Hand-over note: crop-spraying drone

I visited a farm machinery dealer group that sells to spraying contractors and repairs what it sells. Its customers treat wet paddies and terraces where tractors sink. They want a battery-powered crop-spraying drone that one person can run from a pick-up. Volume is 1,000 a year.

What they need:
- 16 litres of spray a flight; the tank and its mounts must carry 20 kg.
- 9 minutes' hover at full load on one charge. Their chargers are for 48 V packs. Packs are changed in the field without tools.
- At most 33 kg with battery and empty tank.
- Short-term lift of at least 1.5 times the loaded weight, for gusts.
- Ready to fly, at most 3.1 m across and 1.4 m front to back, blades included, to suit their landing decks. Folded by hand, without tools, to 0.9 m wide or less.
- At least 8 litres a minute in total. Droplet size must be adjustable in flight, spray must get down into dense leaves, and nothing may drip when spraying stops.
- A filling opening of at least 80 mm.
- It must hold its height over the crop and notice obstacles ahead.
- Hard landings at three times the loaded weight.
- Sun, rain, dust and farm chemicals every working day, and a rinse with a hose afterwards.

The dealers' workshops have hand tools and no special rigs, so worn or broken units must come off singly.

Price: middle of the market. Contractors compare prices, but a lost spraying day hurts them more.

On our side: we are a light-metal and plastics shop. We have no composite lay-up, and our moulds have no unscrewing cores.

# The design

**What the brief sets**

I budget 28 kg with battery and empty tank. With 20 kg of load that is 48 kg, or 471 N in hover. A landing at three times the weight puts 48 × 9.81 × 3 / 4 = 353 N on each of four leg ends.

**1. Two large rotors, because the deck is shallow**

Four rotors, two behind two without overlap in 1.4 m of depth, can be at most 0.7 m across, 1.54 m² in all. Two side by side can be much larger. I take bought 47 inch (1,194 mm) folding blades, 2.24 m² in all. Hover power falls with the root of disc area, so the four small rotors would need about 1.2 times the power.

Each of my rotors needs about 13 N m at 2,000 rpm, 2.7 kW at the shaft. At 85% drive efficiency the pair draws 6.4 kW. A 48 V, 20 Ah pack holds 960 Wh: 9.0 minutes. The four-rotor machine would get about 7.5.

The price is control. Two rotors need tilting heads: speed difference gives roll, common tilt gives pitch, opposite tilt gives yaw. If one rotor fails, the aircraft falls. So the flight computer stops the other at once, and holds every flight inside a set boundary, clear of people by the distance it can still travel. It works that out from the speed and height limits set with the boundary, and doesn't arm without them: at 8 m/s and 20 m up, 1 s to react and 2 s of fall make 24 m.

**2. The draining tank stays on the rotor line**

The hubs stand 1,600 mm apart. The tank's centre lies 3 mm behind the line between them, so trim hardly changes as it empties. A beam through the tank's place would split it, so the main beam runs 112 mm ahead, and the arms sweep back 6.5° and rise 16° to the hubs. The battery hangs behind the tank, opposite the radars and electronics in the nose.

The main beam is 40 × 80 × 3 mm aluminium box. At full thrust its middle carries 430 N × 0.624 m = 268 N m, about 25 MPa at the cable hole. Two bent box beams run back from it and carry tank and battery.

Die-cast shoulders join arms to beam. Five M8 screws at 13 kN each hold about 415 N m by friction, against 430 N × 0.635 m = 273 N m. Should friction fall below the 0.2 assumed, two spring pins 90 mm apart take 3.0 kN each, 126 MPa on the beam's wall against a yield of 276.

**3. Tilting a head without loading the servo**

A servo on the tilt axis would add its 80 mm length to the head's width and put thrust near its gears. I put it 48 mm below, inside the yoke, with equal 30 mm cranks and a link. Two flanged ball bearings carry the thrust.

- **Tilt:** the thrust line crosses the axis, so thrust asks for no torque. Sideways air force on the blades acts 81.5 mm above it. The rated 8 N m holds 98 N there; the peak is 18 N m. Rolling adds gyroscopic torque from the rotor, still to be worked out. Travel is 25° each way at 150°/s.
- **Spin:** a direct-drive outer-rotor motor gives 15 N m continuously and 25 N m peak. Hover needs 13 N m, and 430 N of thrust about 24 N m at 2,700 rpm. Two 6003 bearings carry the shaft. There is no gearbox to seal.

**4. Arms that fold past their own cables**

Carbon tubes would be lighter, but we have no lay-up. The arms are 50 × 2 mm 6061-T6 tube. Where the tube leaves its root sleeve, 430 N × 0.438 m on 3,480 mm³ gives 54 MPa. The cable ports lie further out, under the controller; at the first one 430 N × 0.166 m on about 2,080 mm³ gives 34 MPa.

The sleeve turns on two short bronze trunnions, with cables and hose passing between them. A through pin would block that way. A cam lever shuts a padded jaw on the sleeve. Full thrust tilted 25° pushes there with 430 × sin 25° × 0.58 / 0.070 = 1.5 kN; the pad is set to 3.4 kN. A thumb screw guards the lever. The folded arm rests on a stop at 90°.

**5. Droplets from speed, not from nozzles**

Pressure nozzles tie droplet size to flow and must be changed by hand. A 66 mm spinning disc sets it by speed. One hangs under each rotor, in the downwash.

At 5 l/min and 3,000 rpm a disc needs 0.083 kg/s × 314 rad/s × (0.033 m)² = 0.028 N m, against 0.03 rated. Bearings and air drag may use up that margin; at the brief's 4 l/min it needs 0.023. It reaches 16,000 rpm only at small flows, so the finest droplets cost output.

A diaphragm pump needs valves that clog and leak. I use two roller pumps: only the tube and its two fittings touch liquid, and the rollers pinch the tube shut at rest. The tube's ring holds about 12 ml, less what three rollers squeeze out, so about 8 ml a turn. At 600 rpm that is 4.8 l/min each. At 1 bar, pumping takes 0.13 N m plus the squeezing of the tube; the motor gives 0.8.

**6. Heavy current, short ways**

Hover takes about 65 A an arm, full thrust 165 A for at most 10 s. Copper bars at the tail feed 10 mm² silicone leads through the side beams, shoulders and arms. The motor controllers ride in finned cases on the arms, under the rotors' air. Grommets, trims and ties guard the leads at edges. The spray hoses share the arms.

The battery drops onto a blade socket but hangs on the frame, 1 mm clear of it, so the contacts carry no weight. They stay dead until the pack is seated.

**7. Making 1,000 a year**

- Shoulders, leg sockets, motor bases, bells and the cases of computer and controllers: die-cast A380, with draft; fits, holes and the bells' air outlets are machined.
- Head bases, yokes, cradles, cranks and leg brackets: sawn from our own aluminium extrusions, so the shape lies in the section.
- Middle beam, tail frame, nose tray, pump plate and battery shells: laser-cut and bent 5052.
- Skids: 25 × 2 mm tube, bent soft and then aged.
- Covers: injection-moulded, ASA outdoors and flame-retardant PC-ABS around the battery.
- Tank: rotationally moulded HDPE, since it is hollow with necks and handle. Cap threads are cut on the lathe, as we have no unscrewing cores.
- Bought: blades, motor parts, servos, pump and disc motors, cells, radars, camera, antennas, bearings and connectors.

**8. Assembly and service**

1. Screw the beams together; add tail, shoulders, antennas and skids.
2. Build each motor and head, then each arm with stalk and controller. Hang the arms on their trunnions, connect the feeds, fit jaws and levers.
3. Fit the nose tray, boards and radars.
4. Lower the tank in with its pumps attached, and connect the hoses.
5. Close the covers, bolt on the blades, drop in the battery and fit the turn buttons.

The battery lifts out after two turn buttons. The tank comes up with its pumps once its own two turn buttons are open and hoses and plug are off. Motors, pumps and discs come off singly with hand tools. The power leads of a new arm or motor controller are threaded through the frame, and their lugs are crimped on there.

**9. Check against the brief**

- 16 litres: met; the tank takes 20 to the brim. 20 kg on its mounts: to be tested.
- 9 minutes' hover: missed. 9.0 holds at 48 kg with the pack run flat and nothing left for the electronics; at 51 kg it falls to about 8.2. The pack must grow; its size has to be worked out with its own weight, the electronics and a landing reserve, and it eats into the 33 kg.
- 33 kg: 28 kg budgeted; with every piece, wire and hose it may come nearer 31. The larger pack, its closed case and the thicker shoulders come on top and may take it past 33. Before release the weights must be summed piece by piece, and any excess taken off frame and covers. To be weighed. At 33 kg, hover with 20 kg of load takes 13 × 53 / 48 = 14.4 N m of the motors' continuous 15, so their heat must be checked at the final weight.
- Lift of 1.5 times the weight: 860 / 471 = 1.8 by calculation, for 10 s. To be tested.
- 3.1 × 1.4 m: met, 2.80 × 1.20 m over the blades.
- Folded 0.9 m: met, under 0.8 m with the blades laid fore and aft.
- Folding and battery change without tools: met.
- 48 V pack: met in voltage, 13 cells × 3.7 V = 48 V. Their chargers aren't shown to fit: they must stop at 13 × 4.2 = 54.6 V and close the pack's seating contact through an adapter, which isn't in the model yet. We have to ask for their data.
- 8 l/min: 9.6 by calculation. To be tested.
- Droplet size in flight: set by disc speed; finest only at small flow. The range at 4 l/min a disc has to be measured.
- Reach into leaves, no dripping: to be tested.
- 80 mm filling opening: met, 94 mm.
- Height and obstacles: a ground radar and a front radar are fitted. To be tested.
- Hard landing: 353 N × 0.178 m on a 25 × 2 tube gives about 80 MPa at the front knee. To be tested.
- Weather and chemicals: to be tested. Rinsing: missed in part, since the motors are open below and at the bells' air outlets, and the battery's shell has vents; none of these may be hosed. Nor may the head and tail covers: live terminals and bus bars lie behind them without a gasket, and need sealing. Because water gets into the motors, their windings are potted and their magnets coated. The resin holds heat, so their cooling has to be worked out again before they fly, and a rinse tested before a hose may touch them. The cells need a jet-proof case with a blow-off vent for gas from a failing cell; their cooling, too, has to be worked out again.
- Workshop repair: met for motors, pumps and discs; met for arms and motor controllers with a hand crimping tool for 10 mm² lugs, since new leads get their lugs only once they are through the frame. Each dealer gets the tool with the first aircraft, and new arms and controllers bring their lugs. Missed for stalks and tilt bearings, which are bonded in: screwed clamps and rings must replace the bonding, and have to be worked out.
- One person, from a pick-up: not shown. At 28 kg or more it is above the 25 kg usual for one lift; loading by ramp, or with the battery out, has to be worked out.
- Price: not costed.

Weak spots: the shoulder's crease may reach 150 MPa at full thrust tilted forward, against a yield of 160, so it needs a load test first. Before that it must be thickened to bring the stress down to 160 / 1.5 = 107 MPa, which adds weight. Where the metal can go has to be worked out, since the leg bracket lies only 0.5 mm beneath. The converter feeding the pumps may reach 110 °C with both running, so its heat path to the tray has to be worked out against the part's limit before release. The aircraft never rights itself; the controller must work all the time. If it hangs, the motor controllers cut both rotors: each has its own processor and stops its rotor after 0.1 s without a command. The flight computer's control loop itself sends every command, by CAN and by pulse line, so none comes once it hangs.

The model that follows doesn't have the larger pack and its closed case, the thicker shoulders, the seals of the head and tail covers, the charging adapter, or the clamps and rings in place of the bonding. Until the weights and the tilt servos' gyroscopic load are worked out, the shoulders, the battery's sealing and the cooling of the motors and the pumps' converter are done, and the boundary and the rotor cut-offs have been proved by test, no aircraft is released to fly; the others must be in before we deliver.

design.py (build123d, millimetres) builds the pieces and their assembly, and ends with product, the parts list, where each made piece names the folder of its shop programs. Its other words: bodies: what moves as one, the first standing still; joins: how the copies of a body hold; joints: a tree, each at 0 in the pose drawn; flexible: thin and springy; stops: copies that meet at the end of a range; loops: pins that close a linkage; order: each copy with the way it comes from, and how far; show: about six seconds of the product at work; tube: a soft hose that may be pinched shut; carries: the load of its use; yearly: how many are made in a year; spec: the ratings, loads, sizes and flows of such a product; drives: what moves each axis; tools: tool points with their payload; balances: it walks, flies, swims or balances; harnesses: wires and cables with their ends, holds and runs, cut to length. Part 1 of 6:

FILE: design.py
"""Twin tilt-rotor crop-spraying drone for 16 litres (the tank takes 20 to the brim).
+x is the right rotor, +y the nose, z = 0 the underside of the skids."""
import math
from collections import namedtuple
from contextlib import contextmanager
from functools import cache

from build123d import *


X, Y, Z = Vector(1, 0, 0), Vector(0, 1, 0), Vector(0, 0, 1)
BOTH = (1, -1)
SIDE = {1: "right", -1: "left"}
CUT, KEEP = Mode.SUBTRACT, Mode.INTERSECT
PITCH = {3: 0.5, 4: 0.7, 5: 0.8, 6: 1.0, 8: 1.25}  # ISO 261 coarse
# A drilled hole. kind: "through", "blind", "ream", "tap" (through) or "blind tap".
Bore = namedtuple("Bore", "at along d depth kind", defaults=["through"])


def both_sides(half):
    """The corners of a symmetric outline, from those of its right half, listed upward."""
    return [*half, *[(-c[0], *c[1:]) for c in half[::-1] if c[0]]]


def oblong(length, width, r=0, at=(0, 0)):
    return [(at[0] + i * length / 2, at[1] + j * width / 2, r) for i, j in ((1, -1), (1, 1), (-1, 1), (-1, -1))]


def four(x, y):
    return [(i * x, j * y) for i in BOTH for j in BOTH]


def polar(r, degrees):
    return r * math.cos(math.radians(degrees)), r * math.sin(math.radians(degrees))


def point(frame, *at):
    return (frame * Pos(Vector(*at))).position


def way(frame, along):
    return point(frame, along) - frame.position


def facing(at, z_dir, x_dir=None):
    return Plane(Vector(at), x_dir=x_dir, z_dir=z_dir).location


# ---- Axes
HUB_X, TILT_Z = 800, 645
ARM_RISE, ARM_SWEEP, ARM_REACH = 16, 6.5, 550  # reach: from the fold axis to the rotor axis
HEAD_DROP = 118  # from the tilt axis down to the arm's centre line
TILT_RANGE, FOLD_RANGE, BLADE_FOLD = 25, 90, (-95, 112)
LEVER_OPEN, LEVER_RANGE, BOLT_OPEN, BOLT_RANGE, JAW_OPEN, JAW_RANGE = 140, 156, 90, 202, 100, 233
TILT_POSE = {1: 0, -1: 4}
ROTOR_POSE = {1: -19, -1: 50}

# ---- Frame
FRAME_Z, FRAME_H = 356, 80
FRAME_LOW, FRAME_TOP = FRAME_Z - FRAME_H / 2, FRAME_Z + FRAME_H / 2
BEAM_Y, BEAM_W, BEAM_HALF, BEAM_WALL = 112, 40, 232, 3
BEAM_BACK, BEAM_FRONT = BEAM_Y - BEAM_W / 2, BEAM_Y + BEAM_W / 2
RAIL_W, RAIL_WALL, RAIL_BEND_R, RAIL_ANGLE = 20, 1.5, 60, 40
RAIL_X, RAIL_TAIL_X, RAIL_KNEE_Y, TAIL_Y, TAIL_TOP = 176, 112, -38, -256, 334
RAIL_END_Y, RAIL_MITRE, RAIL_STOCK_Y = -214, 35, -244  # the side beams' ends slope down to the tail
RAIL_END = Plane((RAIL_TAIL_X, RAIL_END_Y, 0), X, (0, *polar(1, 180 - RAIL_MITRE)))
RAIL_CAP_L, RAIL_CAP_T, RAIL_CAP_RIB = 94.8, 2, 36
RAIL_PATH = [(RAIL_X, BEAM_BACK, 0), (RAIL_X, RAIL_KNEE_Y, 0),
             (RAIL_TAIL_X, RAIL_KNEE_Y - (RAIL_X - RAIL_TAIL_X) / math.tan(math.radians(RAIL_ANGLE)), 0), (RAIL_TAIL_X, RAIL_STOCK_Y, 0)]
RAIL_INNER, BAY_HALF = RAIL_X - RAIL_W / 2, RAIL_TAIL_X - RAIL_W / 2
RAIL_SCREW_Z, RAIL_WINDOW_Y = 30, 44
RIVET_NUT_D, RIVET_NUT_L = 7, 13
CLEAT_LEG, CLEAT_T, CLEAT_H, CLEAT_HOLE = 30, 3, 76, 19
SHEET_T, SHEET_R = 3, 3
MID_Y, MID_END_Y, MID_SCREW_Y = -100, -160, -148
TAIL_SCREWS, CABLE_WAY_Y = [(-178, RAIL_SCREW_Z), (-178, -RAIL_SCREW_Z), (-211, -RAIL_SCREW_Z)], -194
TAIL_SIDE = [(TAIL_Y - 1, 204), (-150, 204, 14), (-140, 312, 4), (-164, 312, 3), (-164, FRAME_TOP, 4), (CABLE_WAY_Y, FRAME_TOP, 10), (CABLE_WAY_Y, TAIL_TOP, 6), (TAIL_Y - 1, TAIL_TOP)]
TAIL_WAYS, LEAD_GROMMET, SIGNAL_GROMMET = {"plus": (62, 314), "minus": (77, 296), "nose": (81, 319)}, (14, 6.3), (7, 3.3)  # x, z; hole, bore
TRIM_T, TRIM_LEG, TIE_MOUNT, TIE_MOUNT_Y, TIE_MOUNT_Z = 1, 4, (12.5, 12.5, 4), 28, {"plus": 360, "minus": 346}  # edge trims and ties guard the rotors' feeds
GUIDE_X, GUIDE_BAR, GUIDE_LOW, GUIDE_TOP, GUIDE_RAMP, GUIDE_SCREWS_Z = 78, (12, 50), 205, 247, 45, (213, 250)
# Five M8 screws clamp each shoulder with 13 kN apiece: friction alone holds 415 N m, against 273 N m at full thrust. Two spring pins lock it.
SHOULDER_SCREWS, SHOULDER_WASHER_T = [(137, 361), (171, 361), (137, 383), (160, 332), (220, 332)], 1.6
SHOULDER_PINS, SHOULDER_PIN = [(135, 333), (222, 356)], (8, 10)
NUT_PLATE_T = 10  # inside the beam
NUT_PLATE = [(150, 322, 3), (230, 322, 3), (230, 342, 3), (208, 342, 6), (181, 361, 6), (181, 371, 3), (160, 371, 6), (147, 392, 3), (127, 392, 3), (127, 350, 3), (150, 338, 6)]
HOSE_X = 122
CABLE_D = {"Lead": 6.5, "Feed": 6.6, "Hub": 5.2, "Servo": 4.2, "Atomizer": 4, "Lamp": 3.5, "Sensor": 3.5, "Payload": 5.6, "Pump": 5.2, "Coax": 1.13}
SEAL_FLANGE, SEAL_LIP, SEAL_GRIP, SEAL_FOOT = 1.5, 1.5, 0.9, 0.2  # of the cable seals; the foot presses into the gasket

# ---- Landing gear
SKID_D, SKID_WALL, SKID_BEND_R = 25, 2, 63
LEG_PIN, LEG_KNEE, LEG_TOP = Vector(199, BEAM_Y, 262), Vector(224, 326, 138), Vector(BAY_HALF, -216, 261)
SKID_TOE, SKID_HEEL = Vector(238, 212, SKID_D / 2), Vector(238, -402, SKID_D / 2)
LEG_WAY, HEEL_WAY = (LEG_KNEE - LEG_PIN).normalized(), (SKID_HEEL - LEG_TOP).normalized()
LEG_ACROSS, HEEL_ACROSS = LEG_WAY.cross(Z).normalized(), HEEL_WAY.cross(X).normalized()
SOCKET_FLOOR, SOCKET_BOLT, SOCKET_MOUTH, SOCKET_FLANGE = 42, 78, 100, 4.5
SKID_PATH = [LEG_PIN - LEG_WAY * 20, LEG_KNEE, SKID_TOE, SKID_HEEL, LEG_TOP + HEEL_WAY * SOCKET_FLOOR]
BRACKET_L, BRACKET_HALF, BRACKET_FLANGE, BRACKET_SCREWS = 48, 16, 4, (-56, 23)
BRACKET_SECTION = [(30, 0, 0.5), (-63, 0, 0.5), (-63, -4, 1), (-49, -4, 1), (-16, -40, 8), (-16, -70, 1.5), (-12.6, -70, 0.5), (-12.6, -22, 2),
                   (12.6, -22, 2), (12.6, -70, 0.5), (16, -70, 1.5), (16, -4, 1.5), (30, -4, 1)]
BRACKET_VOIDS = [[(-44.5, -4, 1.5), (-16, -35, 1.5), (-16, -4, 1.5)], oblong(25.2, 15, 2, (0, -11.5))]

# ---- Shoulder and fold lock, about the fold axis
CAST_WALL, CAST_DRAFT, CAST_STOCK, SHOULDER_PARTING, SHOULDER_DEPTH = 4.5, 1.2, 0.6, 2, 100
SHOULDER_OUTSIDE = [(-162, -60, 6), (-45, -60, 14), (-11, -43, 10), (35.5, -29.5, 6), (14.5, 44, 6), (-46, 26.5, 20), (-162, 26.5, 3)]
SHOULDER_INSIDE = [(-180, -80), (-39.5, -80), (-39.5, -52.3), (-12.7, -38.8, 6), (30, -26.4, 2), (11.4, 38.4, 2), (-45.4, 22, 24), (-180, 22)]
SHOULDER_CREASE_X, SHOULDER_FACET = 244, 34
SHOULDER_RIB, SHOULDER_RIB_H = oblong(114, 7, 3, (183, 346)), 6
# The floor runs on ahead of the wall as a lip, which carries its pull round the crease and along the beam.
SHOULDER_LIP_TIP, SHOULDER_LIP_TOP = 96, -50.8
SHOULDER_LIP_PLAN = [(-157, 57), (-11, 55), (-32, SHOULDER_LIP_TIP, 14), (-68, SHOULDER_LIP_TIP, 40)]
SHOULDER_LIP_SIDE = [(-180, -80), (0, -80), (0, -29.5), (-53, SHOULDER_LIP_TOP, 8), (-180, SHOULDER_LIP_TOP)]
# Behind the crease a gusset ties the floor to the wall; its wide fillet starts beyond the beam's end.
SHOULDER_GUSSET_PLAN = [(-56, 69), (-56, 66.4), (-42, 68, 9), (-40.9, 20), (-39.1, 20), (-38, 69.5)]
SHOULDER_GUSSET_SIDE = [(72, -90), (72, -14), (24, -52), (24, -90)]
SHOULDER_RIM = [(140, SHOULDER_PARTING), (-48, SHOULDER_PARTING), (-56, 29), (-200, 13)]
EAR_GAP, EAR_TOP, TRUNNION_D, TRUNNION_BORE, TRUNNION_TOP = 34.5, 41, 13, 8.1, 43
EAR_WINDOW = oblong(42, 2 * EAR_GAP, 5.5)
EAR_HALF, EAR_RIB_END = 14, 56  # each ear runs out in a rib along the half shell's edge
EAR_SIDE = [(-EAR_HALF, EAR_GAP - CAST_STOCK, 1.5), (19, EAR_GAP - CAST_STOCK, 10), (40, 31, 10), (EAR_RIB_END, 31, 1.5), (EAR_RIB_END, 36, 1.5),
            (20, EAR_TOP, 20), (-EAR_HALF, EAR_TOP, 1.5)]
EAR_PLAN = [(-20, -20), (0, -20), (EAR_RIB_END + 4, SHOULDER_PARTING), (EAR_RIB_END + 4, 8), (22, 8), (10, 20), (-20, 20)]
SLEEVE_D, SLEEVE_BORE, SLEEVE_START, SLEEVE_SEAT, SLEEVE_END = 60, 35, -30, 26, 94
SLEEVE_FORK, SLEEVE_SLOT, SLEEVE_FLAT = 20, 36, 28
SLEEVE_STOP = 20.8  # the folded arm rests with these flats of its fork on the shoulder's end wall
SLEEVE_SCREWS_X = (36, 49)
CRADLE_R, LOCK_X, LOCK_W, LUG_T = 35, 70, 24, 7
JAW_PIN, BOLT_PIN, LOCK_PIN_D = (-2, -42), (13, 45), 5
JAW_R, JAW_BACK, PAD_T = 32.7, 40, 3  # the pad is squeezed 10% with 3400 N, twice what full thrust tilted back puts on it
BOLT_REACH, BOLT_SLOT, BARREL_NUT_D = 40, 6.6, 10  # turning the lever on its eye bolt sets the squeeze
CAM_R, CAM_THROW, CAM_PAST = 10, 2, 10  # the shut lever lies 10 degrees past centre
CAM_PIN = (BOLT_PIN[0] - BOLT_REACH, BOLT_PIN[1])
JAW_SEAT, JAW_SLOT_FLOOR, LEVER_SLOT_FLOOR = CAM_PIN[0] + CAM_THROW + CAM_R, BOLT_PIN[1] - 2.5, BOLT_PIN[1] - 6.5
CATCH_Z, CATCH_L, HANDLE_T = 6, 12, 6  # a thumb screw through the handle into the jaw keeps the lever shut
JAW_NOSE = [(-5, 33), (-5, 52.5, 2), (JAW_SEAT - 2, 52.5, 0.8), (JAW_SEAT, 48, 10.5), (JAW_SEAT, 32)]  # its lip keeps the cam on the seat

# ---- Arm
ARM_D, ARM_WALL, ARM_END = 50, 2, 566
ESC_X, ESC_FLOOR, SADDLE_T, SEAL_T, SEAL_SQUEEZE = 428, 26, 3, 1.7, 0.3
ESC_CASE = (128, 62, 27)  # length, width, height under the fins
ESC_SCREWS, ESC_PLUG_X, ESC_PLUG_Z = four(46, 34), 54, 11  # screws in the flanks shut the ports for the leak test
ESC_BOARD, ESC_BOARD_SCREWS = (116, 54), [(x, i * 21.5) for x in (53, 2, -53) for i in BOTH]
ESC_PORTS = [(-46, 26, 24), (0, 30, 24), (46, 26, 30)]  # x, length, width of the cable ways into the tube
ESC_WIRE_PADS, WIRE_HOLE = {"+48V": (-51.5, 5.5), "GND": (-51.5, -5.5), "U": (52, 10.5), "V": (52, 0), "W": (52, -10.5)}, 4.5
ESC_SOCKETS = {"Hub": (-10, -5), "Servo": (-2.2, -6.5), "Atomizer": (-2.2, 6.5), "Lamp": (-10, 6)}
HOSE_SLOT = (420, 56, 14)  # x, length, width
CASE_WALL, FIN_H, FIN_PITCH, CASE_POST = 2.5, 6, 7, 3.2
ESC_PAD, ESC_PAD_X = (40, 36, 4), 26  # the gap pad behind the transistors and shunts is squeezed 20%
STRAP_W, STRAP_T, STRAP_GAP = 12, 1, 0.8  # the gap under the saddle lets the screws draw the strap tight

# ---- Head, about the tilt axis
YOKE_HALF, YOKE_W, YOKE_FOOT, YOKE_GAP, YOKE_FLOOR = 42, 48, -84, 52, -23
YOKE_SECTION = both_sides([(YOKE_W / 2, YOKE_FOOT, 2), (YOKE_W / 2, -24, 20), (13, 15.5, 14)])
YOKE_BOLTS = [(-30, -76), (30, -76)]
SERVO_Z, SERVO_D, SERVO_FLANGE = -48, 40, 3
SERVO_SCREWS = [(y, SERVO_Z + z) for y, z in four(18.5, 18.5)]
TILT_SHAFT_D, TILT_BEARING = 12, (12, 24, 6, 26.5, 1.5)  # F6901: bore, outside, width, flange, flange width
CRANK_R, CRANK_FROM, CRANK_L, CRANK_WEB, CRANK_HUB, CRANK_PIN, CRANK_LAND = 30, 43.5, 25, 7, 20, 10, 16
LINK_T, LINK_W, LINK_PIN_D, LINK_BUSH_D = 4, 15, 6, 8
CROSS_PIN_D = 4  # coiled spring pins take up the holes' scatter and leave no backlash
TILT_SPRING, TILT_SPRING_GAP = (16, 12.2, 0.3, 1.4), 1  # a bowed washer under the shaft's head takes up the end float: outside, bore, thickness, height
MOUNT_L, MOUNT_TOP, MOUNT_T, MOUNT_HUB, MOUNT_PINS = 48, 17, 7, 12, (-9, 9)
MOUNT_SECTION = both_sides([(MOUNT_HUB, -13, 8), (MOUNT_HUB, MOUNT_TOP - MOUNT_T, 5), (34, MOUNT_TOP - MOUNT_T, 2), (34, MOUNT_TOP, 1)])
MOTOR_SCREWS = four(15, 26)
BASE_FROM, BASE_TOP, BASE_RING, BASE_EAR, BASE_EAR_TOP, BASE_LUG = -54, -64, 29, 5, 73, 9
BASE_CLAMPS, BASE_SLIT = [(512, -37), (566, -37)], 2
BARREL, BARREL_D, BARREL_BORE = (-68, -26), 32, 22
STALK_X, STALK_LEAN, STALK_DROP, STALK_D, STALK_WALL = 508, 26, 300, 18, 1
HEAD_COVER = both_sides([(26, -68, 22), (35, -30, 40), (35, 30, 40), (29, 68, 22)])
HEAD_COVER_LEVELS, HEAD_COVER_Z = [(0, 0), (22, 1), (37, 14)], -71
COVER_WALL = 2.2
HEAD_COVER_BAY = (23, 16, 20)  # the bay in each flank that the terminal guard fills: half lengths, depth
GUARD_T, GUARD_HALF, FORK_Z, FORK_GAP, FORK_H = 2.5, 34.4, -19, 6.8, 26  # the fork guides the motor's leads
TERMINAL_ROWS, TERMINAL_PITCH, TERMINAL_H = (-75, -89), 14, 10  # a screw for each lug
TERMINAL_X, SERVO_LEAD = YOKE_HALF + GUARD_T + TERMINAL_H, (38, -14.5, -43)
LUG_W, LUG_PALM, LUG_BARREL, LUG_REACH = 12, 2, 7, 22  # tube lugs for 10 mm2

# ---- Rotor motor and propeller, above the tilt axis
MOTOR_D, BELL_RIM, BELL_ROOF, BELL_TOP, BELL_HUB = 142, 21, 66, 68, 58
STATOR_D, STATOR_BORE, STATOR_Z, STATOR_H, STATOR_SLOTS = 125, 84, 30, 20, 36
MAGNET_RING_D, MAGNET_POLES, AIR_GAP = 136, 42, 0.6
MOTOR_BEARING, BEARING_Z, TOWER_TOP = (17, 35, 10), (24, 44), 57  # 6003 C3
MOTOR_FLOOR, MOTOR_FLOOR_D, MOTOR_VENT_R = 20.5, 130, 53
LEAD_X = {"U": 56.2, "V": 49.6, "W": 62.8}
OUTLET_Z, OUTLET_W, OUTLET_COUNT, OUTLET_ARC, OUTLET_R, OUTLET_END_D = 55, 5, 6, 32, 80, 32  # the fan's outlets in the bell, 1500 mm2 in all
SHAFT_SEAT_D, SHAFT_HEAD_D = 22, 28
HUB_T, HUB_POST, HUB_PLATE_T, BLADE_BOLT_X, BLADE_ROOT_T, BLADE_WASHER_T = 8, 11, 6, 45, 9, 1
HUB_OUTLINE = both_sides([(14, -29, 10), (61, -13, 14), (61, 13, 14), (14, 29, 10)])
HUB_POST_OUTLINE, HUB_SCREWS = oblong(23, 54, 4), four(6, 21)
BLADE_SLEEVE = (10, 8.1, HUB_POST - 0.1)  # outside, bore, length: the tight bolt pinches the friction washers by 0.1
BLADE_Z, BLADE_ROOT_D = BELL_TOP + HUB_T + HUB_POST / 2, 38
# From the blade bolt: station, leading edge, trailing edge, thickness, pitch angle, rise. The rise is the cone in which lift and spin balance.
BLADE_ROWS = [(8, 14, -14, 7.8, 0, 0), (36, 18, -22, 8.4, 8, 1), (70, 23, -45, 8.2, 23, 4), (115, 29, -64, 8, 25, 7.5), (175, 29, -65, 7.4, 21.5, 12),
              (250, 27, -58, 6.6, 17.5, 17.5), (330, 24, -50, 5.6, 14.5, 23.5), (410, 20, -41, 4.6, 12, 29.5), (480, 14, -33, 3.6, 10.5, 34.5),
              (525, 6, -28, 2.7, 9.5, 38), (552, -8, -25, 1.8, 9, 40)]

# ---- Atomizer, up the stalk from the disc
DISC_D, DISC_T, DISC_RIBS = 66, 2, 24
SPINNER_D, SPINNER_LOW, SPINNER_SHAFT = 38, 24, 6
CONE_Z, CONE_R, CONE_X, CONE_SCREW_Y, STALK_FOOT, CONE_TOP = 60, 27, -4, 29, 100, 120
STALK_TOP = STALK_DROP + 18
FEED_D, FEED_WALL, FEED_BEND_R, STALK_LEAD_X = 8, 1, 16, 5
FEED_PATH = [(-3, 0, STALK_TOP + 21), (-3, 0, 90), (-23.5, 0, 69.5), (-23.5, 0, 22), (-10.5, 0, 11)]

# ---- Tank and pumps
TANK_WALL, TANK_FLOOR, TANK_EAVES, TANK_ROOF, TANK_Y = 3, 130, 486, 510, -3
TANK_LOWER = both_sides([(108, -94, 20), (161, -31, 20), (161, 54, 20), (127, 88, 20)])
TANK_UPPER = both_sides([(102, -94, 54), (213, -40, 54), (213, 13, 54), (170, 88, 54)])
TANK_ROOF_INSET = 46
FILLER, VENT, SUMP = (-146, 108, 545), (115, 48, 535), (0, 48, 102)  # x, neck diameter, z of the mouth
NECK_LIP, CAP_H, CAP_WALL, CAP_SKIRT, GASKET_T, CAP_RIBS = 7, 21, 3, 4.6, 2, {"filler": 20, "port": 12}
# The necks have two turns of a 30 degree thread. The caps overlap it by 2.1 and leave 0.7 of room, so a neck may be 1% off its size.
CAP_PITCH, THREAD_DEPTH, THREAD_ROOM, THREAD_TIP, THREAD_FLANK, CAP_THREAD_L = 5, 2.8, 0.7, 1.5, 15, 10.5
TANK_LATCH_Y, TANK_LATCH_TURN, TANK_POST_H, TANK_POCKET_R, TANK_POCKET_H = 84, 53, 30, 32, 27  # a turn button holds down each front corner
TANK_LATCH_LEG, TANK_LATCH_BACK, TANK_LATCH_ENDS = 20, -11.5, (-24, 7)
BREATHER_R, BREATHER_H, BREATHER_WAY, VENT_HOSE_X = 14, 5, Vector(*polar(1, 112)), 94  # it draws its air through a hose from under the hood
TANK_PAD, TANK_PAD_Z, TANK_PAD_X, TANK_PAD_Y = (60, 15, 8), 386, 62, 14  # foam takes up the play in the bay
HANDLE_PATH, HANDLE_D = [(-84, TANK_Y, 496), (-52, TANK_Y, 556), (52, TANK_Y, 556), (84, TANK_Y, 496)], 18
PLATE_Z, PLATE_T, PLATE_HALF, PLATE_BACK, PLATE_FRONT = TANK_FLOOR - 1.8, 2, 116, -88, 66
PLATE_SCREWS = [(i * x, y) for i in BOTH for x, y in ((76, -62), (30, 50))]
LEVEL_AT = (70, -26)
PUMP_Y, PUMP_Z, PUMP_WALL, PUMP_FRONT, PUMP_DEPTH = 6, 91, 3, 42, 36
PUMP_TUBE_D, PUMP_TUBE_BORE, PUMP_TUBE_R, PUMP_TUBE_Z, ELBOW_X, UNION_X = 14, 10, 24, 20.5, 72, 58
ROLLER_D, ROLLER_L, ROLLER_R, ROLLER_PIN_D, ROLLER_PIN_L, CARRIER_Z, CARRIER_T = 17.5, 20.4, 20, 6, 26, 6, 4  # the shut tube's walls are squeezed 15%
PUMP_MOTOR_SCREWS = four(18, 18)
PUMP_COVER_SCREWS = [(-27, 27), (-27, -27), (45, 0)]
PUMP_HUB_Y, PUMP_BOARD, PUMP_BOARD_SCREWS, PUMP_SOCKET = -62, (92, 42), four(41, 17), (27, 7)
PUMP_BOARD_PEG = (PUMP_SOCKET[0] + 1.7, -PUMP_SOCKET[1])  # of the Micro-Fit socket
PUMP_HUB_COVER, PUMP_HUB_LEVELS, PUMP_HUB_SCREWS = oblong(104, 50, 6), [(0, 0), (26, 0.7)], four(57, 19)
PUMP_HUB_NOTCH, PUMP_CABLE_H = (11.5, 16), 9.7  # half width, height

# ---- Battery and tail
BATTERY_W, BATTERY_D, BATTERY_Y, BATTERY_LOW, BATTERY_TOP = 186, 94, -153, 72, 382
BATTERY_SHEET, BATTERY_R, BATTERY_CAP_T, GUARD_H, GUARD_W = 1, 4, 2.2, 36, 26
VENT_SLOT, VENT_PITCH, VENT_COUNT = (5, 11), (13, 17), (11, 12)
CELLS, CELL_T, CELL_H = 13, 6.6, 250
PACK_SCREWS = four(80, 34)
BMS_BOARD, BMS_SCREWS = (110, 44), four(50, 17)
PLUG_Z, PLUG_Y, PLUG_HOUSING_Z, PLUG_GAP = 300, -231, 339, 1  # the plug stops short of the socket and carries no weight
PLUG_HOUSING, PLUG_HOUSING_LEVELS = both_sides([(48, -39, 5), (48, 24, 10), (34, 37, 12)]), [(0, 0), (48, 1)]
PLUG_HOUSING_SCREWS = [(i * 54, z) for i in BOTH for z in (-10, 17)]
HANGER_L, HANGER_T, HANGER_EAR, HANGER_RISE = 90, 4, 4.8, FRAME_TOP - BATTERY_TOP - BATTERY_CAP_T  # the battery hangs on the frame's top edges
HANGER_SECTION = [(68, 0, 0.5), (95.5, 0, 2), (95.5, 7, 1), (98.5, 10, 1), (98.5, HANGER_RISE, 0.4), (104, HANGER_RISE, 0.5), (104, HANGER_RISE + HANGER_EAR, 2),
                  (91.5, HANGER_RISE + HANGER_EAR, 2), (91.5, HANGER_T, 0.4), (68, HANGER_T, 0.5)]
WEAR_PAD, WEAR_PAD_Z = (14, 30, 2.5), 214  # between the seated battery and its guides
LATCH_Y, LATCH_TURN, LATCH_OUTLINE = -163, 37, [(7, -7, 6), (7, 7, 6), (-38, 7, 6), (-38, -7, 6)]  # turn buttons over the hangers
LATCH_RISE = 5
SOCKET_Z, SOCKET_WINDOW, SOCKET_SCREW_X, BUS_Y = 272, (112, 46), 64, -269
BUS_Z, BUS_BAR, BUS_HOLES = {"plus": 284, "minus": 260}, (60, 16, 3), (-22, 0, 22)
BUS_LUG_TURN, BUS_BARRIER = {"plus": 35, "minus": 10}, (100, 3, 12)
TAIL_COVER = both_sides([(58, 204, 14), (94, 252, 20), (94, TAIL_TOP, 12)])
TAIL_COVER_LEVELS, TAIL_LAMP_Z = [(0, 0), (34, 1), (42, 7)], 303
TAIL_FACE_HALF, TAIL_SLOPE = 54, 40  # the cover's flanks fall away from its face
TAIL_COVER_SCREWS = [(i * x, z) for i in BOTH for x, z in ((44, 224), (82, 279))]
LENS, LENS_H, LAMP_BOARD, LAMP_SCREW_X, LAMP_POST = (62, 22), 5, (84, 22), 37, 6.5

# ---- Nose
HOOD_WALL = 2.5
# Station y, top z, top half width, greatest half width and its z, half width at the foot
HOOD_ROWS = [(90, 483, 55, 168, 380, 100), (135, 477, 60, 146, 345, 96), (188, 461, 65, 131, 300, 91), (256, 429, 72, 125, 292, 84),
             (318, 388, 72, 113, 282, 80), (373, 341, 69, 96, 265, 76), (422, 291, 64, 80, 235, 70)]
HOOD_FOOT = 150
HOOD_REAR_EDGE = [(99, 520), (96, 423), (180, 417), (246, 400), (258, 382), (262, 290), (274, 182)]
HOOD_CHIN, HOOD_TIP, VISOR_LOW, VISOR_SLOPE = (296, 184), (409, 303), (367, 228), 60
VISOR, VISOR_T, VISOR_SCREWS = both_sides([(78, 3, 4), (70, 76, 30)]), 2, [(-34, 26), (34, 26)]
HOOD_POST_X, HOOD_POST_H = 24, 80
CHEEK = [(138, 280, 44), (210, 198, 38), (270, 198, 38), (270, 384, 44), (138, 418, 38)]
CHEEK_LEVELS, CHEEK_SCREWS = [(0, 0), (10, 0.3), (44, 30)], [(196, 272), (226, 252)]
CHEEK_VENTS = [oblong(6, 60, 2.5, (y, 326)) for y in (186, 198, 210, 222)]
TRAY_Z, TRAY_HALF, TRAY_T, TRAY_R = 286, 70, 2, 2
TRAY_SCREWS = [(x, FRAME_Z + z) for x, z in four(45, 24)]
RADAR_AT, RADAR_D, RADAR_SCREW = (335, 190), 76, 16
TRAY_SIDE = [(146, TRAY_Z + 2), (146, 268, 6), (212, 204, 10), (292, 204, 6), (308, 165, 16), (360, 165, 20), (360, 226, 10), (352, TRAY_Z + 2)]
TERRAIN_AT, TERRAIN_SIZE, TERRAIN_SCREW, CAMERA_Y = (256, 218), (64, 24), 20, 186
SENSOR_WAY_Y, STANDOFF_H = 253.5, 8
HUB_Y, HUB_BOARD, HUB_BOARD_SCREWS = 196, (100, 100), four(45, 45)
HUB_SOCKET_X, HUB_SOCKET_Y = {"Feed": 11, "Right arm": 22, "Left arm": -22, "Payload": 0, "Tail": -11}, -16
SENSOR_SOCKET_X, SENSOR_SOCKET_Y = {"Front radar": 42, "Terrain radar": -42, "Camera": -30}, 30
HUB_PAD, HUB_PAD_Y = (84, 26, 7.5), 11  # a gap pad, squeezed 20%, leads the converters' heat into the tray
CASE_Y, COMPUTER_CASE, CASE_FRONT_H, CASE_LEAN = 246, (109, 214, 84), 20, 2.2  # one case over hub and computer; its roof falls to the front
COMPUTER_SCREWS = [(i * 59, y) for i in BOTH for y in (-92, 0, 92)]
COMPUTER_NOTCH, HUB_CABLE_H = (34, 73), 61  # half width, height
COMPUTER_Y, COMPUTER_BOARD, COMPUTER_BOARD_SCREWS = 303, (84, 78), four(37, 34)
COAX_SOCKETS = {"RTK": (-37, 21), "LINK": (-37, 12)}
AERIAL_MOUNT, AERIAL_LEVELS, AERIAL_SCREW_X, AERIAL_OUT, EAR_T = oblong(34, 46, 6), [(0, 0), (34, 0.6)], 24, 18, 3
RTK_AT, LINK_ALONG, LINK_Z, COAX_DROP = (198, 378), 34, 364, 8

# ---- Frames of the moving links
HEAD = {s: Pos(s * HUB_X, 0, TILT_Z) * Rot(0, 0, 90 - s * (90 + ARM_SWEEP)) for s in BOTH}
ARM_IN_HEAD = Pos(0, 0, -HEAD_DROP) * Rot(0, -ARM_RISE, 0) * Pos(-ARM_REACH, 0, 0)
HEAD_IN_ARM, ARM_IN_SHOULDER = ARM_IN_HEAD.inverse(), Rot(0, -ARM_RISE, 0)
ARM = {s: HEAD[s] * ARM_IN_HEAD for s in BOTH}
SHOULDER = {s: ARM[s] * Rot(0, ARM_RISE, 0) for s in BOTH}
FRAME_IN_SHOULDER = SHOULDER[1].inverse()
TILT = {s: HEAD[s] * Rot(TILT_POSE[s], 0, 0) for s in BOTH}
SERVO = {s: HEAD[s] * Pos(0, 0, SERVO_Z) * Rot(TILT_POSE[s], 0, 0) for s in BOTH}
ROTOR = {s: TILT[s] * Rot(0, 0, ROTOR_POSE[s]) for s in BOTH}
STALK_IN_ARM = {s: Pos(STALK_X, s * BARREL[0], BARREL[1]) * Rot(-s * STALK_LEAN, 0, 0) * Pos(0, 0, -STALK_DROP) for s in BOTH}
STALK = {s: ARM[s] * STALK_IN_ARM[s] for s in BOTH}
ESC = {s: ARM[s] * Pos(ESC_X, 0, ESC_FLOOR + SADDLE_T + SEAL_T) for s in BOTH}
PUMP = {s: facing((s * PLATE_HALF, PUMP_Y, PUMP_Z), s * X, Y) for s in BOTH}
HEEL = {s: facing((s * LEG_TOP.X, LEG_TOP.Y, LEG_TOP.Z), (s * HEEL_WAY.X, HEEL_WAY.Y, HEEL_WAY.Z), s * HEEL_ACROSS) for s in BOTH}
SOCKET_FACE = Plane((0, 0, 0), X, way(HEEL[1].inverse(), X))
SOCKET_SCREWS, SOCKET_PLATE = four(22.5, 11), both_sides([(14, -47, 10), (34, -20), (33, 20, 10), (14, 47, 10)])
VISOR_FACE = Plane((0, *VISOR_LOW), -X, (0, *polar(1, VISOR_SLOPE - 90)))
TAIL_FACE = Plane.XZ.offset(-TAIL_Y)
RTK_SEAT = {s: facing((s * RTK_AT[0], BEAM_FRONT + CAST_WALL, RTK_AT[1]), Y, -X) for s in BOTH}
FACET_WAY = polar(1, -SHOULDER_FACET)
LINK_SEAT = {s: facing((s * (SHOULDER_CREASE_X + LINK_ALONG * FACET_WAY[0]), BEAM_FRONT + CAST_WALL + LINK_ALONG * FACET_WAY[1], LINK_Z),
                       (-s * FACET_WAY[1], FACET_WAY[0], 0), (FACET_WAY[0], s * FACET_WAY[1], 0)) for s in BOTH}


# ---------------------------------------------------------------- Features
def blended(points, radii, closed):
    """Straight lines through points, with an arc of the given radius in each corner."""
    stops = []
    for k, (here, r) in enumerate(zip(points, radii)):
        if not r:
            stops.append((here, None, here))
            continue
        back, on = (points[k - 1] - here).normalized(), (points[(k + 1) % len(points)] - here).normalized()
        half = math.radians(back.get_angle(on)) / 2
        stops.append((here + back * (r / math.tan(half)), here + (back + on).normalized() * (r / math.sin(half) - r), here + on * (r / math.tan(half))))
    edges = []
    for k, (start, middle, end) in enumerate(stops):
        if middle is not None:
            edges.append(Edge.make_three_point_arc(start, middle, end))
        if closed or k + 1 < len(stops):
            edges.append(Edge.make_line(end, stops[(k + 1) % len(stops)][0]))
    return Wire(edges)


def outline(corners, plane=Plane.XY):
    """A sketch face from corners (u, v) or (u, v, radius)."""
    if sum(a[0] * b[1] - a[1] * b[0] for a, b in zip(corners, [*corners[1:], corners[0]])) < 0:
        corners = corners[::-1]
    return Face(blended([plane.from_local_coords((*c[:2], 0)) for c in corners], [c[2] if len(c) > 2 else 0 for c in corners], True))


def inset(corners, by):
    """An anticlockwise outline moved inward."""
    moved = []
    for k, c in enumerate(corners):
        here = Vector(*c[:2])
        a, b = (here - Vector(*corners[k - 1][:2])).normalized(), (Vector(*corners[(k + 1) % len(corners)][:2]) - here).normalized()
        to = here + Z.cross(a + b) * (by / (1 + a.dot(b)))
        moved.append((to.X, to.Y, max(c[2] - math.copysign(1, a.cross(b).Z) * by, 0.4) if len(c) > 2 and c[2] else 0))
    return moved


def tapered(corners, levels, plane=Plane.XY):
    """A drafted solid: the outline, moved inward at each (height, inset) of levels."""
    return Solid.make_loft([outline(inset(corners, by), plane.offset(h)).outer_wire() for h, by in levels], ruled=True)


def room(corners, levels, wall):
    """The inside of a cup of that wall, open below."""
    slopes = [(b[1] - a[1]) / (b[0] - a[0]) for a, b in zip(levels, levels[1:])]
    inner = [(-1, levels[0][1] - slopes[0] + wall * math.hypot(1, slopes[0]))]
    for (h, by), a, b in zip(levels[1:], map(math.atan, slopes), map(math.atan, slopes[1:])):
        reach = wall / math.cos((b - a) / 2)
        inner.append((h - reach * math.sin((a + b) / 2), by + reach * math.cos((a + b) / 2)))
    inner.append((levels[-1][0] - wall, levels[-1][1] + wall * (math.hypot(1, slopes[-1]) - slopes[-1])))
    return crowned(tapered(corners, inner), 1)


def crowned(solid, r):
    return solid.fillet(r, solid.faces().sort_by(Axis.Z)[-1].edges())


def cup(corners, levels, wall, ears=(), ear_h=EAR_T, ear_d=13):
    """A drafted shell, open at z = 0, with round ears outside its rim."""
    add(crowned(tapered(corners, levels), wall + 1))
    for x, y in ears:
        boss((x, y, 0), Z, ear_d, ear_h)
    add(room(corners, levels, wall), mode=CUT)


def pad(corners, plane, start, end, mode=Mode.ADD):
    extrude(outline(corners, plane.offset(start)), end - start, dir=plane.z_dir, mode=mode)


def block(xs, ys, zs, mode=Mode.ADD, r=0):
    pad(oblong(abs(xs[1] - xs[0]), abs(ys[1] - ys[0]), r, (sum(xs) / 2, sum(ys) / 2)), Plane.XY, *zs, mode)


def rod(at, along, d, length, mode=Mode.ADD):
    add(Solid.make_cylinder(d / 2, length, Plane(Vector(at), z_dir=along)), mode=mode)


def boss(at, along, d, length, draft=1.5, mode=Mode.ADD):
    """A drafted post, d across at its root."""
    add(Solid.make_cone(d / 2, d / 2 - length * math.tan(math.radians(draft)), length, Plane(Vector(at), z_dir=along)), mode=mode)


def rib(corners, plane, height, draft=1.5, mode=Mode.ADD):
    add(tapered(corners, [(0, 0), (height, abs(height) * math.tan(math.radians(draft)))], plane), mode=mode)


def turned(profile, mode=Mode.ADD):
    """A profile of (radius, z) revolved about Z."""
    revolve(outline(profile, Plane.XZ), Axis.Z, mode=mode)


def ring(outside, inside, low, high, mode=Mode.ADD):
    turned([(inside / 2, low), (outside / 2, low), (outside / 2, high), (inside / 2, high)], mode)


def bent(path, r, d, wall=0):
    """Round tube or rod along a path of straights and bends."""
    points = [Vector(p) for p in path]
    with BuildSketch(Plane(points[0], z_dir=points[1] - points[0])) as section:
        Circle(d / 2)
        if wall:
            Circle(d / 2 - wall, mode=CUT)
    sweep(section.sketch, blended(points, [0, *[r] * (len(points) - 2), 0], False))


def core_hole(hole):
    """Diameter and full depth of the drill under a tap."""
    return round(hole.d - PITCH[hole.d] + 0.01, 1), hole.depth + 3 * PITCH[hole.d]


def drill(holes):
    """Cuts holes; blind ones end in the drill's 118 degree point."""
    tools = []
    for hole in holes:
        d, depth = core_hole(hole) if hole.kind == "blind tap" else (hole.d, hole.depth)
        profile = [(0, -0.5), (hole.d / 2, -0.5), (hole.d / 2, hole.depth)]
        profile += [(d / 2, hole.depth), (d / 2, depth)] if hole.kind == "blind tap" else []
        profile += [(0, depth + 0.3 * d * hole.kind.startswith("blind"))]
        tools.append(facing(hole.at, hole.along) * Solid.revolve(outline(profile, Plane.XZ), 360, Axis.Z))
    add(tools, mode=CUT)


def moved(frame, holes):
    return [hole._replace(at=point(frame, hole.at), along=way(frame, hole.along)) for hole in holes]


def channel(half, web, tip, t, r):
    """The section of a sheet bent to a U: outer half width, and the places of the web's outer face and of the legs' tips."""
    inner = web + math.copysign(t, tip - web)
    return both_sides([(half, web, r + t), (half, tip), (half - t, tip), (half - t, inner, r)])


def screw_wells(places, corners, levels, d=10.6, hole=3.4):
    """Hollow posts from a cup's outside down to its rim, each with a floor for a screw's head."""
    top = levels[-1][0] + 1
    skin = room(corners, levels, COVER_WALL / 2)
    for x, y in places:
        add(Solid.make_cone(d / 2, d / 2 + top * 0.014, top, Plane((x, y, 0))) & skin)
        boss((x, y, COVER_WALL), Z, d - 4, top, -0.8, CUT)
        rod((x, y, -1), Z, hole, 5, CUT)


def lamp_seat(frame):
    """A window for the lens and two posts for the lamp board; the frame lies on the cover's inner face."""
    pad(oblong(LENS[0] + 0.2, LENS[1] + 0.2, 9.1), Plane(frame), -0.5, COVER_WALL + 1, CUT)
    for i in BOTH:
        boss(point(frame, i * LAMP_SCREW_X, 0, 0.5), -Z, 6.4, LAMP_POST + 0.5, 1)
        rod(point(frame, i * LAMP_SCREW_X, 0, 0), -Z, 2.3, LAMP_POST + 1, CUT)


def notch(half, height, grow=0, low=-1):
    """The way for a cable seal in the rim of a case."""
    return both_sides([(half + grow - 0.05 * low, low), (half + grow - 0.05 * height, height + grow, 3 + grow)])


def in_wall(at, out, lean):
    """The outer face of a drafted wall, from its rim upward."""
    return Plane(at, Z.cross(out), out + Z * lean)


def cable_seal(size, wall, rim, holes):
    """It fills a notch, with a flange inside the wall and a lip outside. The wedge of the notch squeezes it round the cables."""
    pad(notch(*size, rim, -SEAL_FOOT), Plane.XY, -wall - SEAL_FLANGE, -wall)
    pad(notch(*size, SEAL_GRIP, -SEAL_FOOT), Plane.XY, -wall, 0)
    pad(notch(*size, rim, -SEAL_FOOT), Plane.XY, 0, SEAL_LIP)
    for at, d in holes:
        rod((*at, SEAL_LIP), -Z, d - SEAL_SQUEEZE, SEAL_LIP + wall + SEAL_FLANGE, CUT)


def mirrored(piece, plane):
    with BuildPart() as other:
        mirror(piece, plane)
    return other.part


# ---------------------------------------------------------------- Frame and landing gear
MOUNT_HOLES = [Bore((i * AERIAL_SCREW_X, 0, 0), -Z, 5.5, CAST_WALL + 1) for i in BOTH]
SHOULDER_FIXINGS = [*[(at, 8.4) for at in SHOULDER_SCREWS], *[(at, SHOULDER_PIN[0]) for at in SHOULDER_PINS]]
NUT_PLATE_HOLES = [Bore((x, z, NUT_PLATE_T), -Z, 8, NUT_PLATE_T + 1, "tap") for x, z in SHOULDER_SCREWS]
BEAM_NUTS = [*[((s * x, BEAM_FRONT, z), Y) for s in BOTH for x, z in [(RTK_AT[0] + i * AERIAL_SCREW_X, RTK_AT[1]) for i in BOTH]],
             *[((x, BEAM_FRONT, z), Y) for x, z in TRAY_SCREWS],
             *[((s * (RAIL_INNER - CLEAT_HOLE), BEAM_BACK, FRAME_Z + i * RAIL_SCREW_Z), -Y) for s in BOTH for i in BOTH],
             *[((s * (LEG_PIN.X + u * LEG_ACROSS.X), BEAM_Y + u * LEG_ACROSS.Y, FRAME_LOW), -Z) for s in BOTH for u in BRACKET_SCREWS],
             *[((s * HOOD_POST_X, BEAM_Y, FRAME_TOP), Z) for s in BOTH]]
BEAM_HOLES = [*[Bore(at, -out, RIVET_NUT_D, BEAM_WALL + 1) for at, out in BEAM_NUTS],
              *[Bore((s * x, BEAM_FRONT, z), -Y, d, BEAM_WALL + 1) for s in BOTH for (x, z), d in SHOULDER_FIXINGS],
              Bore((0, BEAM_Y, FRAME_LOW), Z, 16.5, BEAM_WALL + 1),  # cable ways
              *[hole for s in BOTH for hole in (Bore((s * HOSE_X, BEAM_Y, FRAME_LOW), Z, 18, BEAM_WALL + 1),
                                                Bore((s * RAIL_X, BEAM_BACK, FRAME_Z), Y, 16, BEAM_WALL + 1),
                                                Bore((s * RTK_AT[0], BEAM_FRONT, RTK_AT[1] - COAX_DROP), -Y, 12, BEAM_WALL + 1))]]
BEAM_FRONT_WINDOW = oblong(64, 30, 10, (0, FRAME_Z))
BEAM_BACK_WINDOWS = [oblong(38, 44, 10, (s * 208, FRAME_Z + 4)) for s in BOTH]
RAIL_NUTS = [*[((x, y, i * RAIL_SCREW_Z), -X) for i in BOTH for x, y in ((RAIL_INNER, BEAM_BACK - CLEAT_HOLE), (BAY_HALF, MID_SCREW_Y))],
             *[((BAY_HALF, y, z), -X) for y, z in TAIL_SCREWS], ((RAIL_TAIL_X, LATCH_Y, FRAME_H / 2), Z), ((RAIL_X, TANK_LATCH_Y, FRAME_H / 2), Z)]
RAIL_HOLES = [Bore(at, -out, RIVET_NUT_D, RAIL_WALL + 1) for at, out in RAIL_NUTS]
RAIL_WINDOW, RAIL_NOTCH = oblong(44, 36, 10, (RAIL_WINDOW_Y, 0)), oblong(48, 28, 6, (CABLE_WAY_Y - 24, TAIL_TOP - FRAME_Z + 14))  # cable ways
TAIL_GROMMETS = {(s, name): ((s * x, TAIL_Y, z), SIGNAL_GROMMET if (s, name) == (-1, "nose") else LEAD_GROMMET) for s in BOTH for name, (x, z) in TAIL_WAYS.items()}
CLEAT_HOLES = [hole for i in BOTH for hole in (Bore((CLEAT_HOLE, 0, i * RAIL_SCREW_Z), Y, 5.5, CLEAT_T + 1), Bore((0, CLEAT_HOLE, i * RAIL_SCREW_Z), X, 5.5, CLEAT_T + 1))]
GUIDE_HOLES = [Bore((0, -GUIDE_BAR[1] / 2, z), Y, 4, 11, "blind tap") for z in GUIDE_SCREWS_Z]
BRACKET_HOLES = [*[Bore((u, 0, 0), -Z, 5.5, BRACKET_FLANGE + 0.5) for u in BRACKET_SCREWS], Bore((BRACKET_HALF, 0, LEG_PIN.Z - FRAME_LOW), -X, 8.2, 2 * BRACKET_HALF + 1)]
SKID_HOLES = [Bore(LEG_PIN + LEG_ACROSS * (SKID_D / 2), -LEG_ACROSS, 8.2, SKID_D + 1),
              Bore(LEG_TOP + HEEL_WAY * SOCKET_BOLT + HEEL_ACROSS * (SKID_D / 2), -HEEL_ACROSS, 5.2, SKID_D + 1)]
SOCKET_R = 15.8  # at the cross bolt
SOCKET_HOLES = [Bore((0, 0, SOCKET_MOUTH), -Z, SKID_D + 0.5, SOCKET_MOUTH - SOCKET_FLOOR, "blind"), Bore((SOCKET_R, 0, SOCKET_BOLT), -X, 5.2, 2 * SOCKET_R + 1),
                *moved(SOCKET_FACE.location, [Bore((u, v, 0), Z, 5.5, SOCKET_FLANGE + 0.5) for u, v in SOCKET_SCREWS])]


@cache
def make_front_beam():
    with BuildPart() as beam:
        pad(oblong(BEAM_W, FRAME_H, 0, (BEAM_Y, FRAME_Z)), Plane.YZ, -BEAM_HALF, BEAM_HALF)
        pad(oblong(BEAM_W - 2 * BEAM_WALL, FRAME_H - 2 * BEAM_WALL, 0, (BEAM_Y, FRAME_Z)), Plane.YZ, -BEAM_HALF, BEAM_HALF, CUT)
        pad(BEAM_FRONT_WINDOW, Plane.XZ, -BEAM_FRONT - 1, -BEAM_Y, CUT)
        for window in BEAM_BACK_WINDOWS:
            pad(window, Plane.XZ, -BEAM_Y, -BEAM_BACK + 1, CUT)
        drill(BEAM_HOLES)
    return beam.part


@cache
def nut_plate_blank():
    with BuildPart() as plate:
        pad(NUT_PLATE, Plane.XY, 0, NUT_PLATE_T)
    return plate.part


@cache
def make_nut_plate():
    with BuildPart() as plate:
        add(nut_plate_blank())
        drill(NUT_PLATE_HOLES)
    return plate.part


@cache
def make_side_beam_right():
    with BuildPart() as beam:
        with BuildSketch(Plane(RAIL_PATH[0], X, -Y)):
            Rectangle(RAIL_W, FRAME_H)
            Rectangle(RAIL_W - 2 * RAIL_WALL, FRAME_H - 2 * RAIL_WALL, mode=CUT)
        sweep(path=blended([Vector(p) for p in RAIL_PATH], [0, RAIL_BEND_R, RAIL_BEND_R, 0], False))
        pad(RAIL_WINDOW, Plane.YZ, RAIL_X, RAIL_X + RAIL_W, CUT)
        pad(RAIL_NOTCH, Plane.YZ, BAY_HALF - 1, RAIL_TAIL_X, CUT)
        split(bisect_by=RAIL_END, keep=Keep.BOTTOM)
        drill(RAIL_HOLES)
    return beam.part


@cache
def make_side_beam_left():
    return mirrored(make_side_beam_right(), Plane.YZ)


@cache
def make_beam_cap():
    with BuildPart() as cap:
        add(crowned(tapered(oblong(RAIL_W, RAIL_CAP_L, 1.5), [(0, 0), (RAIL_CAP_T, 0.1)]), 1))
        for i in BOTH:
            rib(oblong(RAIL_W - 2 * RAIL_WALL - 0.2, 1.6, 0.5, (0, i * RAIL_CAP_RIB)), Plane.XY, -5)
    return cap.part


@cache
def make_corner_cleat():
    with BuildPart() as cleat:
        pad([(0, 0), (CLEAT_LEG, 0), (CLEAT_LEG, CLEAT_T), (CLEAT_T, CLEAT_T), (CLEAT_T, CLEAT_LEG), (0, CLEAT_LEG)], Plane.XY, -CLEAT_H / 2, CLEAT_H / 2)
        drill(CLEAT_HOLES)
    return cleat.part


@cache
def make_middle_beam():
    with BuildPart() as beam:
        pad(channel(BAY_HALF, MID_Y, MID_END_Y, SHEET_T, SHEET_R), Plane.XY, FRAME_LOW, FRAME_TOP)
        for x in (-56, 0, 56):
            rod((x, MID_Y + 1, FRAME_Z), -Y, 42, SHEET_T + 2, CUT)
        for i in BOTH:
            rod((-BAY_HALF, MID_SCREW_Y, FRAME_Z + i * RAIL_SCREW_Z), X, 5.5, 2 * BAY_HALF, CUT)
    return beam.part


@cache
def make_tail_frame():
    with BuildPart() as tail:
        pad(channel(BAY_HALF, TAIL_Y, MID_Y, SHEET_T, SHEET_R), Plane.XY, 0, FRAME_TOP)
        pad(TAIL_SIDE, Plane.YZ, -BAY_HALF, BAY_HALF, KEEP)
        pad(oblong(*SOCKET_WINDOW, 3, (0, SOCKET_Z)), TAIL_FACE, -SHEET_T - 1, 1, CUT)
        for at, (d, _) in TAIL_GROMMETS.values():
            rod(at, Y, d, SHEET_T, CUT)
        for y, z in TAIL_SCREWS:
            rod((-BAY_HALF, y, FRAME_Z + z), X, 5.5, 2 * BAY_HALF, CUT)
        for u, v in SOCKET_SCREWS:
            rod(point(HEEL[1] * SOCKET_FACE.location, u, v, 0), -X, 6.4, 2 * BAY_HALF, CUT)  # for M5 clinch nuts
        for i in BOTH:
            for x, z in ((SOCKET_SCREW_X, SOCKET_Z), *[(GUIDE_X, z) for z in GUIDE_SCREWS_Z]):
                rod((i * x, TAIL_Y, z), Y, 4.5, SHEET_T, CUT)
        for x, z in TAIL_COVER_SCREWS:
            rod((x, TAIL_Y, z), Y, 2.3, SHEET_T, CUT)
    return tail.part


@cache
def make_battery_guide():
    with BuildPart() as guide:
        pad(oblong(*GUIDE_BAR), Plane.XY, GUIDE_LOW, GUIDE_TOP + GUIDE_BAR[1])
        split(bisect_by=Plane((0, 0, GUIDE_TOP), X, (0, *polar(1, 90 - GUIDE_RAMP))), keep=Keep.BOTTOM)  # the ramp leads the battery in
        drill(GUIDE_HOLES)
    return guide.part


@cache
def make_leg_bracket():
    with BuildPart() as bracket:
        pad(BRACKET_SECTION, Plane.XZ, -BRACKET_L / 2, BRACKET_L / 2)
        for void in BRACKET_VOIDS:
            pad(void, Plane.XZ, -BRACKET_L / 2, BRACKET_L / 2, CUT)
        drill(BRACKET_HOLES)
    return bracket.part

@cache
def leg_socket_moulding():
    with BuildPart() as socket:
        pad(SOCKET_PLATE, SOCKET_FACE, 0, SOCKET_FLANGE)
        boss((0, 0, -50), Z, 2 * (SOCKET_R + (SOCKET_BOLT + 50) * math.tan(math.radians(0.6))), SOCKET_MOUTH + 50, 0.6)
        pad(oblong(300, 300), SOCKET_FACE, -60, 0, CUT)
        pin = Solid.make_cone(SKID_D / 2 - 0.4, SKID_D / 2 - 1.9, 140, Plane((0, 0, SOCKET_MOUTH), z_dir=-Z))
        add(pin.split(SOCKET_FACE.offset(SOCKET_FLANGE)), mode=CUT)
    return socket.part


@cache
def make_leg_socket():
    with BuildPart() as socket:
        add(leg_socket_moulding())
        drill(SOCKET_HOLES)
    return socket.part


@cache
def make_skid_right():
    with BuildPart() as skid:
        bent(SKID_PATH, SKID_BEND_R, SKID_D, SKID_WALL)
        drill(SKID_HOLES)
    return skid.part


@cache
def make_skid_left():
    return mirrored(make_skid_right(), Plane.YZ)


# ---------------------------------------------------------------- Shoulder and fold lock
SHOULDER_PLANE = Plane.XZ.offset(-SHOULDER_PARTING)  # the die's parting; its normal points to the tail
LOCK_PLANE = Plane(ARM_IN_SHOULDER * SHOULDER_PLANE.location)
JAW_LUGS, BOLT_LUGS = ([LOCK_X + i * (gap + LUG_T) / 2 for i in BOTH] for gap in (LOCK_W + 0.6, BOLT_SLOT))
SHOULDER_HOLES = [*moved(FRAME_IN_SHOULDER, [Bore((x, BEAM_FRONT + CAST_WALL, z), -Y, d, CAST_WALL + 1) for (x, z), d in SHOULDER_FIXINGS]),
                  *moved(FRAME_IN_SHOULDER * RTK_SEAT[1], [*MOUNT_HOLES, Bore((0, -COAX_DROP, 0), -Z, 12, CAST_WALL + 1)]),
                  *moved(FRAME_IN_SHOULDER * LINK_SEAT[1], [*[hole._replace(d=5, kind="tap") for hole in MOUNT_HOLES], Bore((0, -COAX_DROP, 0), -Z, 12, CAST_WALL + 1)]),
                  *moved(ARM_IN_SHOULDER, [Bore((0, 0, EAR_TOP + 1), -Z, TRUNNION_D, 2 * EAR_TOP + 3, "ream"),
                                           *[Bore((lugs[0] + LUG_T / 2, *pin), -X, LOCK_PIN_D, lugs[0] - lugs[1] + LUG_T + 1, "ream") for lugs, pin in ((JAW_LUGS, JAW_PIN), (BOLT_LUGS, BOLT_PIN))]])]
SLEEVE_PROFILE = [(SLEEVE_BORE / 2, SLEEVE_START), (SLEEVE_D / 2, SLEEVE_START), (SLEEVE_D / 2, SLEEVE_END - 2), (SLEEVE_D / 2 - 2, SLEEVE_END),
                  (ARM_D / 2 + 0.85, SLEEVE_END), (ARM_D / 2 + 0.05, SLEEVE_END - 0.8), (ARM_D / 2 + 0.05, SLEEVE_SEAT), (SLEEVE_BORE / 2, SLEEVE_SEAT)]
SLEEVE_HOLES = [*[Bore((0, i * SLEEVE_FLAT, 0), -i * Y, 8, 11, "tap") for i in BOTH], *[Bore((-SLEEVE_D / 2, 0, z), X, 4, 6, "tap") for z in SLEEVE_SCREWS_X]]
JAW_HOLES = [Bore((LOCK_W / 2, *JAW_PIN), -X, LOCK_PIN_D + 0.1, LOCK_W + 1, "ream"), Bore((0, -JAW_BACK, CATCH_Z), Y, 4, JAW_BACK - JAW_R + 2, "tap")]
LEVER_HOLES = [Bore((LOCK_W / 2, *CAM_PIN), -X, BARREL_NUT_D, LOCK_W + 1, "ream"), Bore((0, -JAW_BACK - HANDLE_T, CATCH_Z), Y, 5, HANDLE_T + 1)]


def shoulder_front(wall):
    """In plan, all that lies ahead of the shoulder's front wall, taken that far inside its outer face."""
    crease = (SHOULDER_CREASE_X - wall * math.tan(math.radians(SHOULDER_FACET / 2)), BEAM_FRONT + CAST_WALL - wall)
    far = (crease[0] + 170 * FACET_WAY[0], crease[1] + 170 * FACET_WAY[1])
    return Solid.extrude(outline([(40, crease[1]), (*crease, 7 - wall), far, (far[0], 260), (40, 260)], Plane(FRAME_IN_SHOULDER).offset(240)), Z * 260)


def upright(plan):
    return Solid.extrude(outline(plan, Plane.XY.offset(-150)), Z * 300)


def behind_rim():
    return upright([*SHOULDER_RIM, (SHOULDER_RIM[-1][0], -60), (SHOULDER_RIM[0][0], -60)])


def shoulder_draw(corners):
    """An outline drawn from the parting to the front, with the die's draft."""
    return tapered(corners, [(1, 0), (-SHOULDER_DEPTH, SHOULDER_DEPTH * math.tan(math.radians(CAST_DRAFT)))], SHOULDER_PLANE)


def shoulder_lip():
    return shoulder_draw(SHOULDER_LIP_SIDE) & upright(SHOULDER_LIP_PLAN)


def shoulder_gusset():
    return upright(SHOULDER_GUSSET_PLAN) & Solid.extrude(outline(SHOULDER_GUSSET_SIDE, Plane.YZ), X * -100)


def shoulder_room():
    return shoulder_draw(SHOULDER_INSIDE) - shoulder_front(CAST_WALL) - shoulder_gusset()


@cache
def shoulder_casting():
    along = way(ARM_IN_SHOULDER, X)
    with BuildPart() as ridge:
        rib(SHOULDER_RIB, Plane(FRAME_IN_SHOULDER * Plane.XZ.offset(0.5 - BEAM_FRONT - CAST_WALL).location), -SHOULDER_RIB_H, 10)
        split(bisect_by=Plane(point(FRAME_IN_SHOULDER, SHOULDER_CREASE_X, BEAM_FRONT + CAST_WALL, 0), X, Y), keep=Keep.BOTTOM)  # the rib runs out at the crease
    with BuildPart() as shoulder:
        rib(SHOULDER_OUTSIDE, SHOULDER_PLANE, -SHOULDER_DEPTH, CAST_DRAFT)
        add(shoulder_front(0) - shoulder_lip(), mode=CUT)
        add(ridge.part)
        rod(point(ARM_IN_SHOULDER, 23, 0, 0), along, 2 * CRADLE_R, SLEEVE_END - 23)  # the half shell that the arm lies in
        rod(point(ARM_IN_SHOULDER, LOCK_X - LOCK_W / 2, 5, 0), along, 2 * CRADLE_R - 4, LOCK_W)
        pad([(SLEEVE_END - 1, 0), (SLEEVE_END + 5, 0), (SLEEVE_END + 5, 50), (SLEEVE_END - 3, 50)], Plane(ARM_IN_SHOULDER), -50, 50, CUT)
        add(behind_rim(), mode=CUT)
        add(shoulder_room(), mode=CUT)
        for i in BOTH:  # the hinge's ears
            ear = tapered([(x, i * z, r) for x, z, r in EAR_SIDE][::i], [(-14, 0.35), (0, 0), (16, 0.4)], LOCK_PLANE)
            add(ear & ARM_IN_SHOULDER * upright(EAR_PLAN))
        for upper, lower in zip(BOLT_LUGS, JAW_LUGS):
            rib(oblong(LUG_T, 25, 1.5, (upper, BOLT_PIN[1] - 5.5)), LOCK_PLANE, -19)
            add(tapered(oblong(LUG_T, 18, 1.5, (lower, JAW_PIN[1] + 2)), [(-8, 0.25), (0, 0), (11, 0.3)], LOCK_PLANE))
        rod(point(ARM_IN_SHOULDER, 17, 0, 0), along, SLEEVE_D + 0.1, SLEEVE_END, CUT)
    return shoulder.part
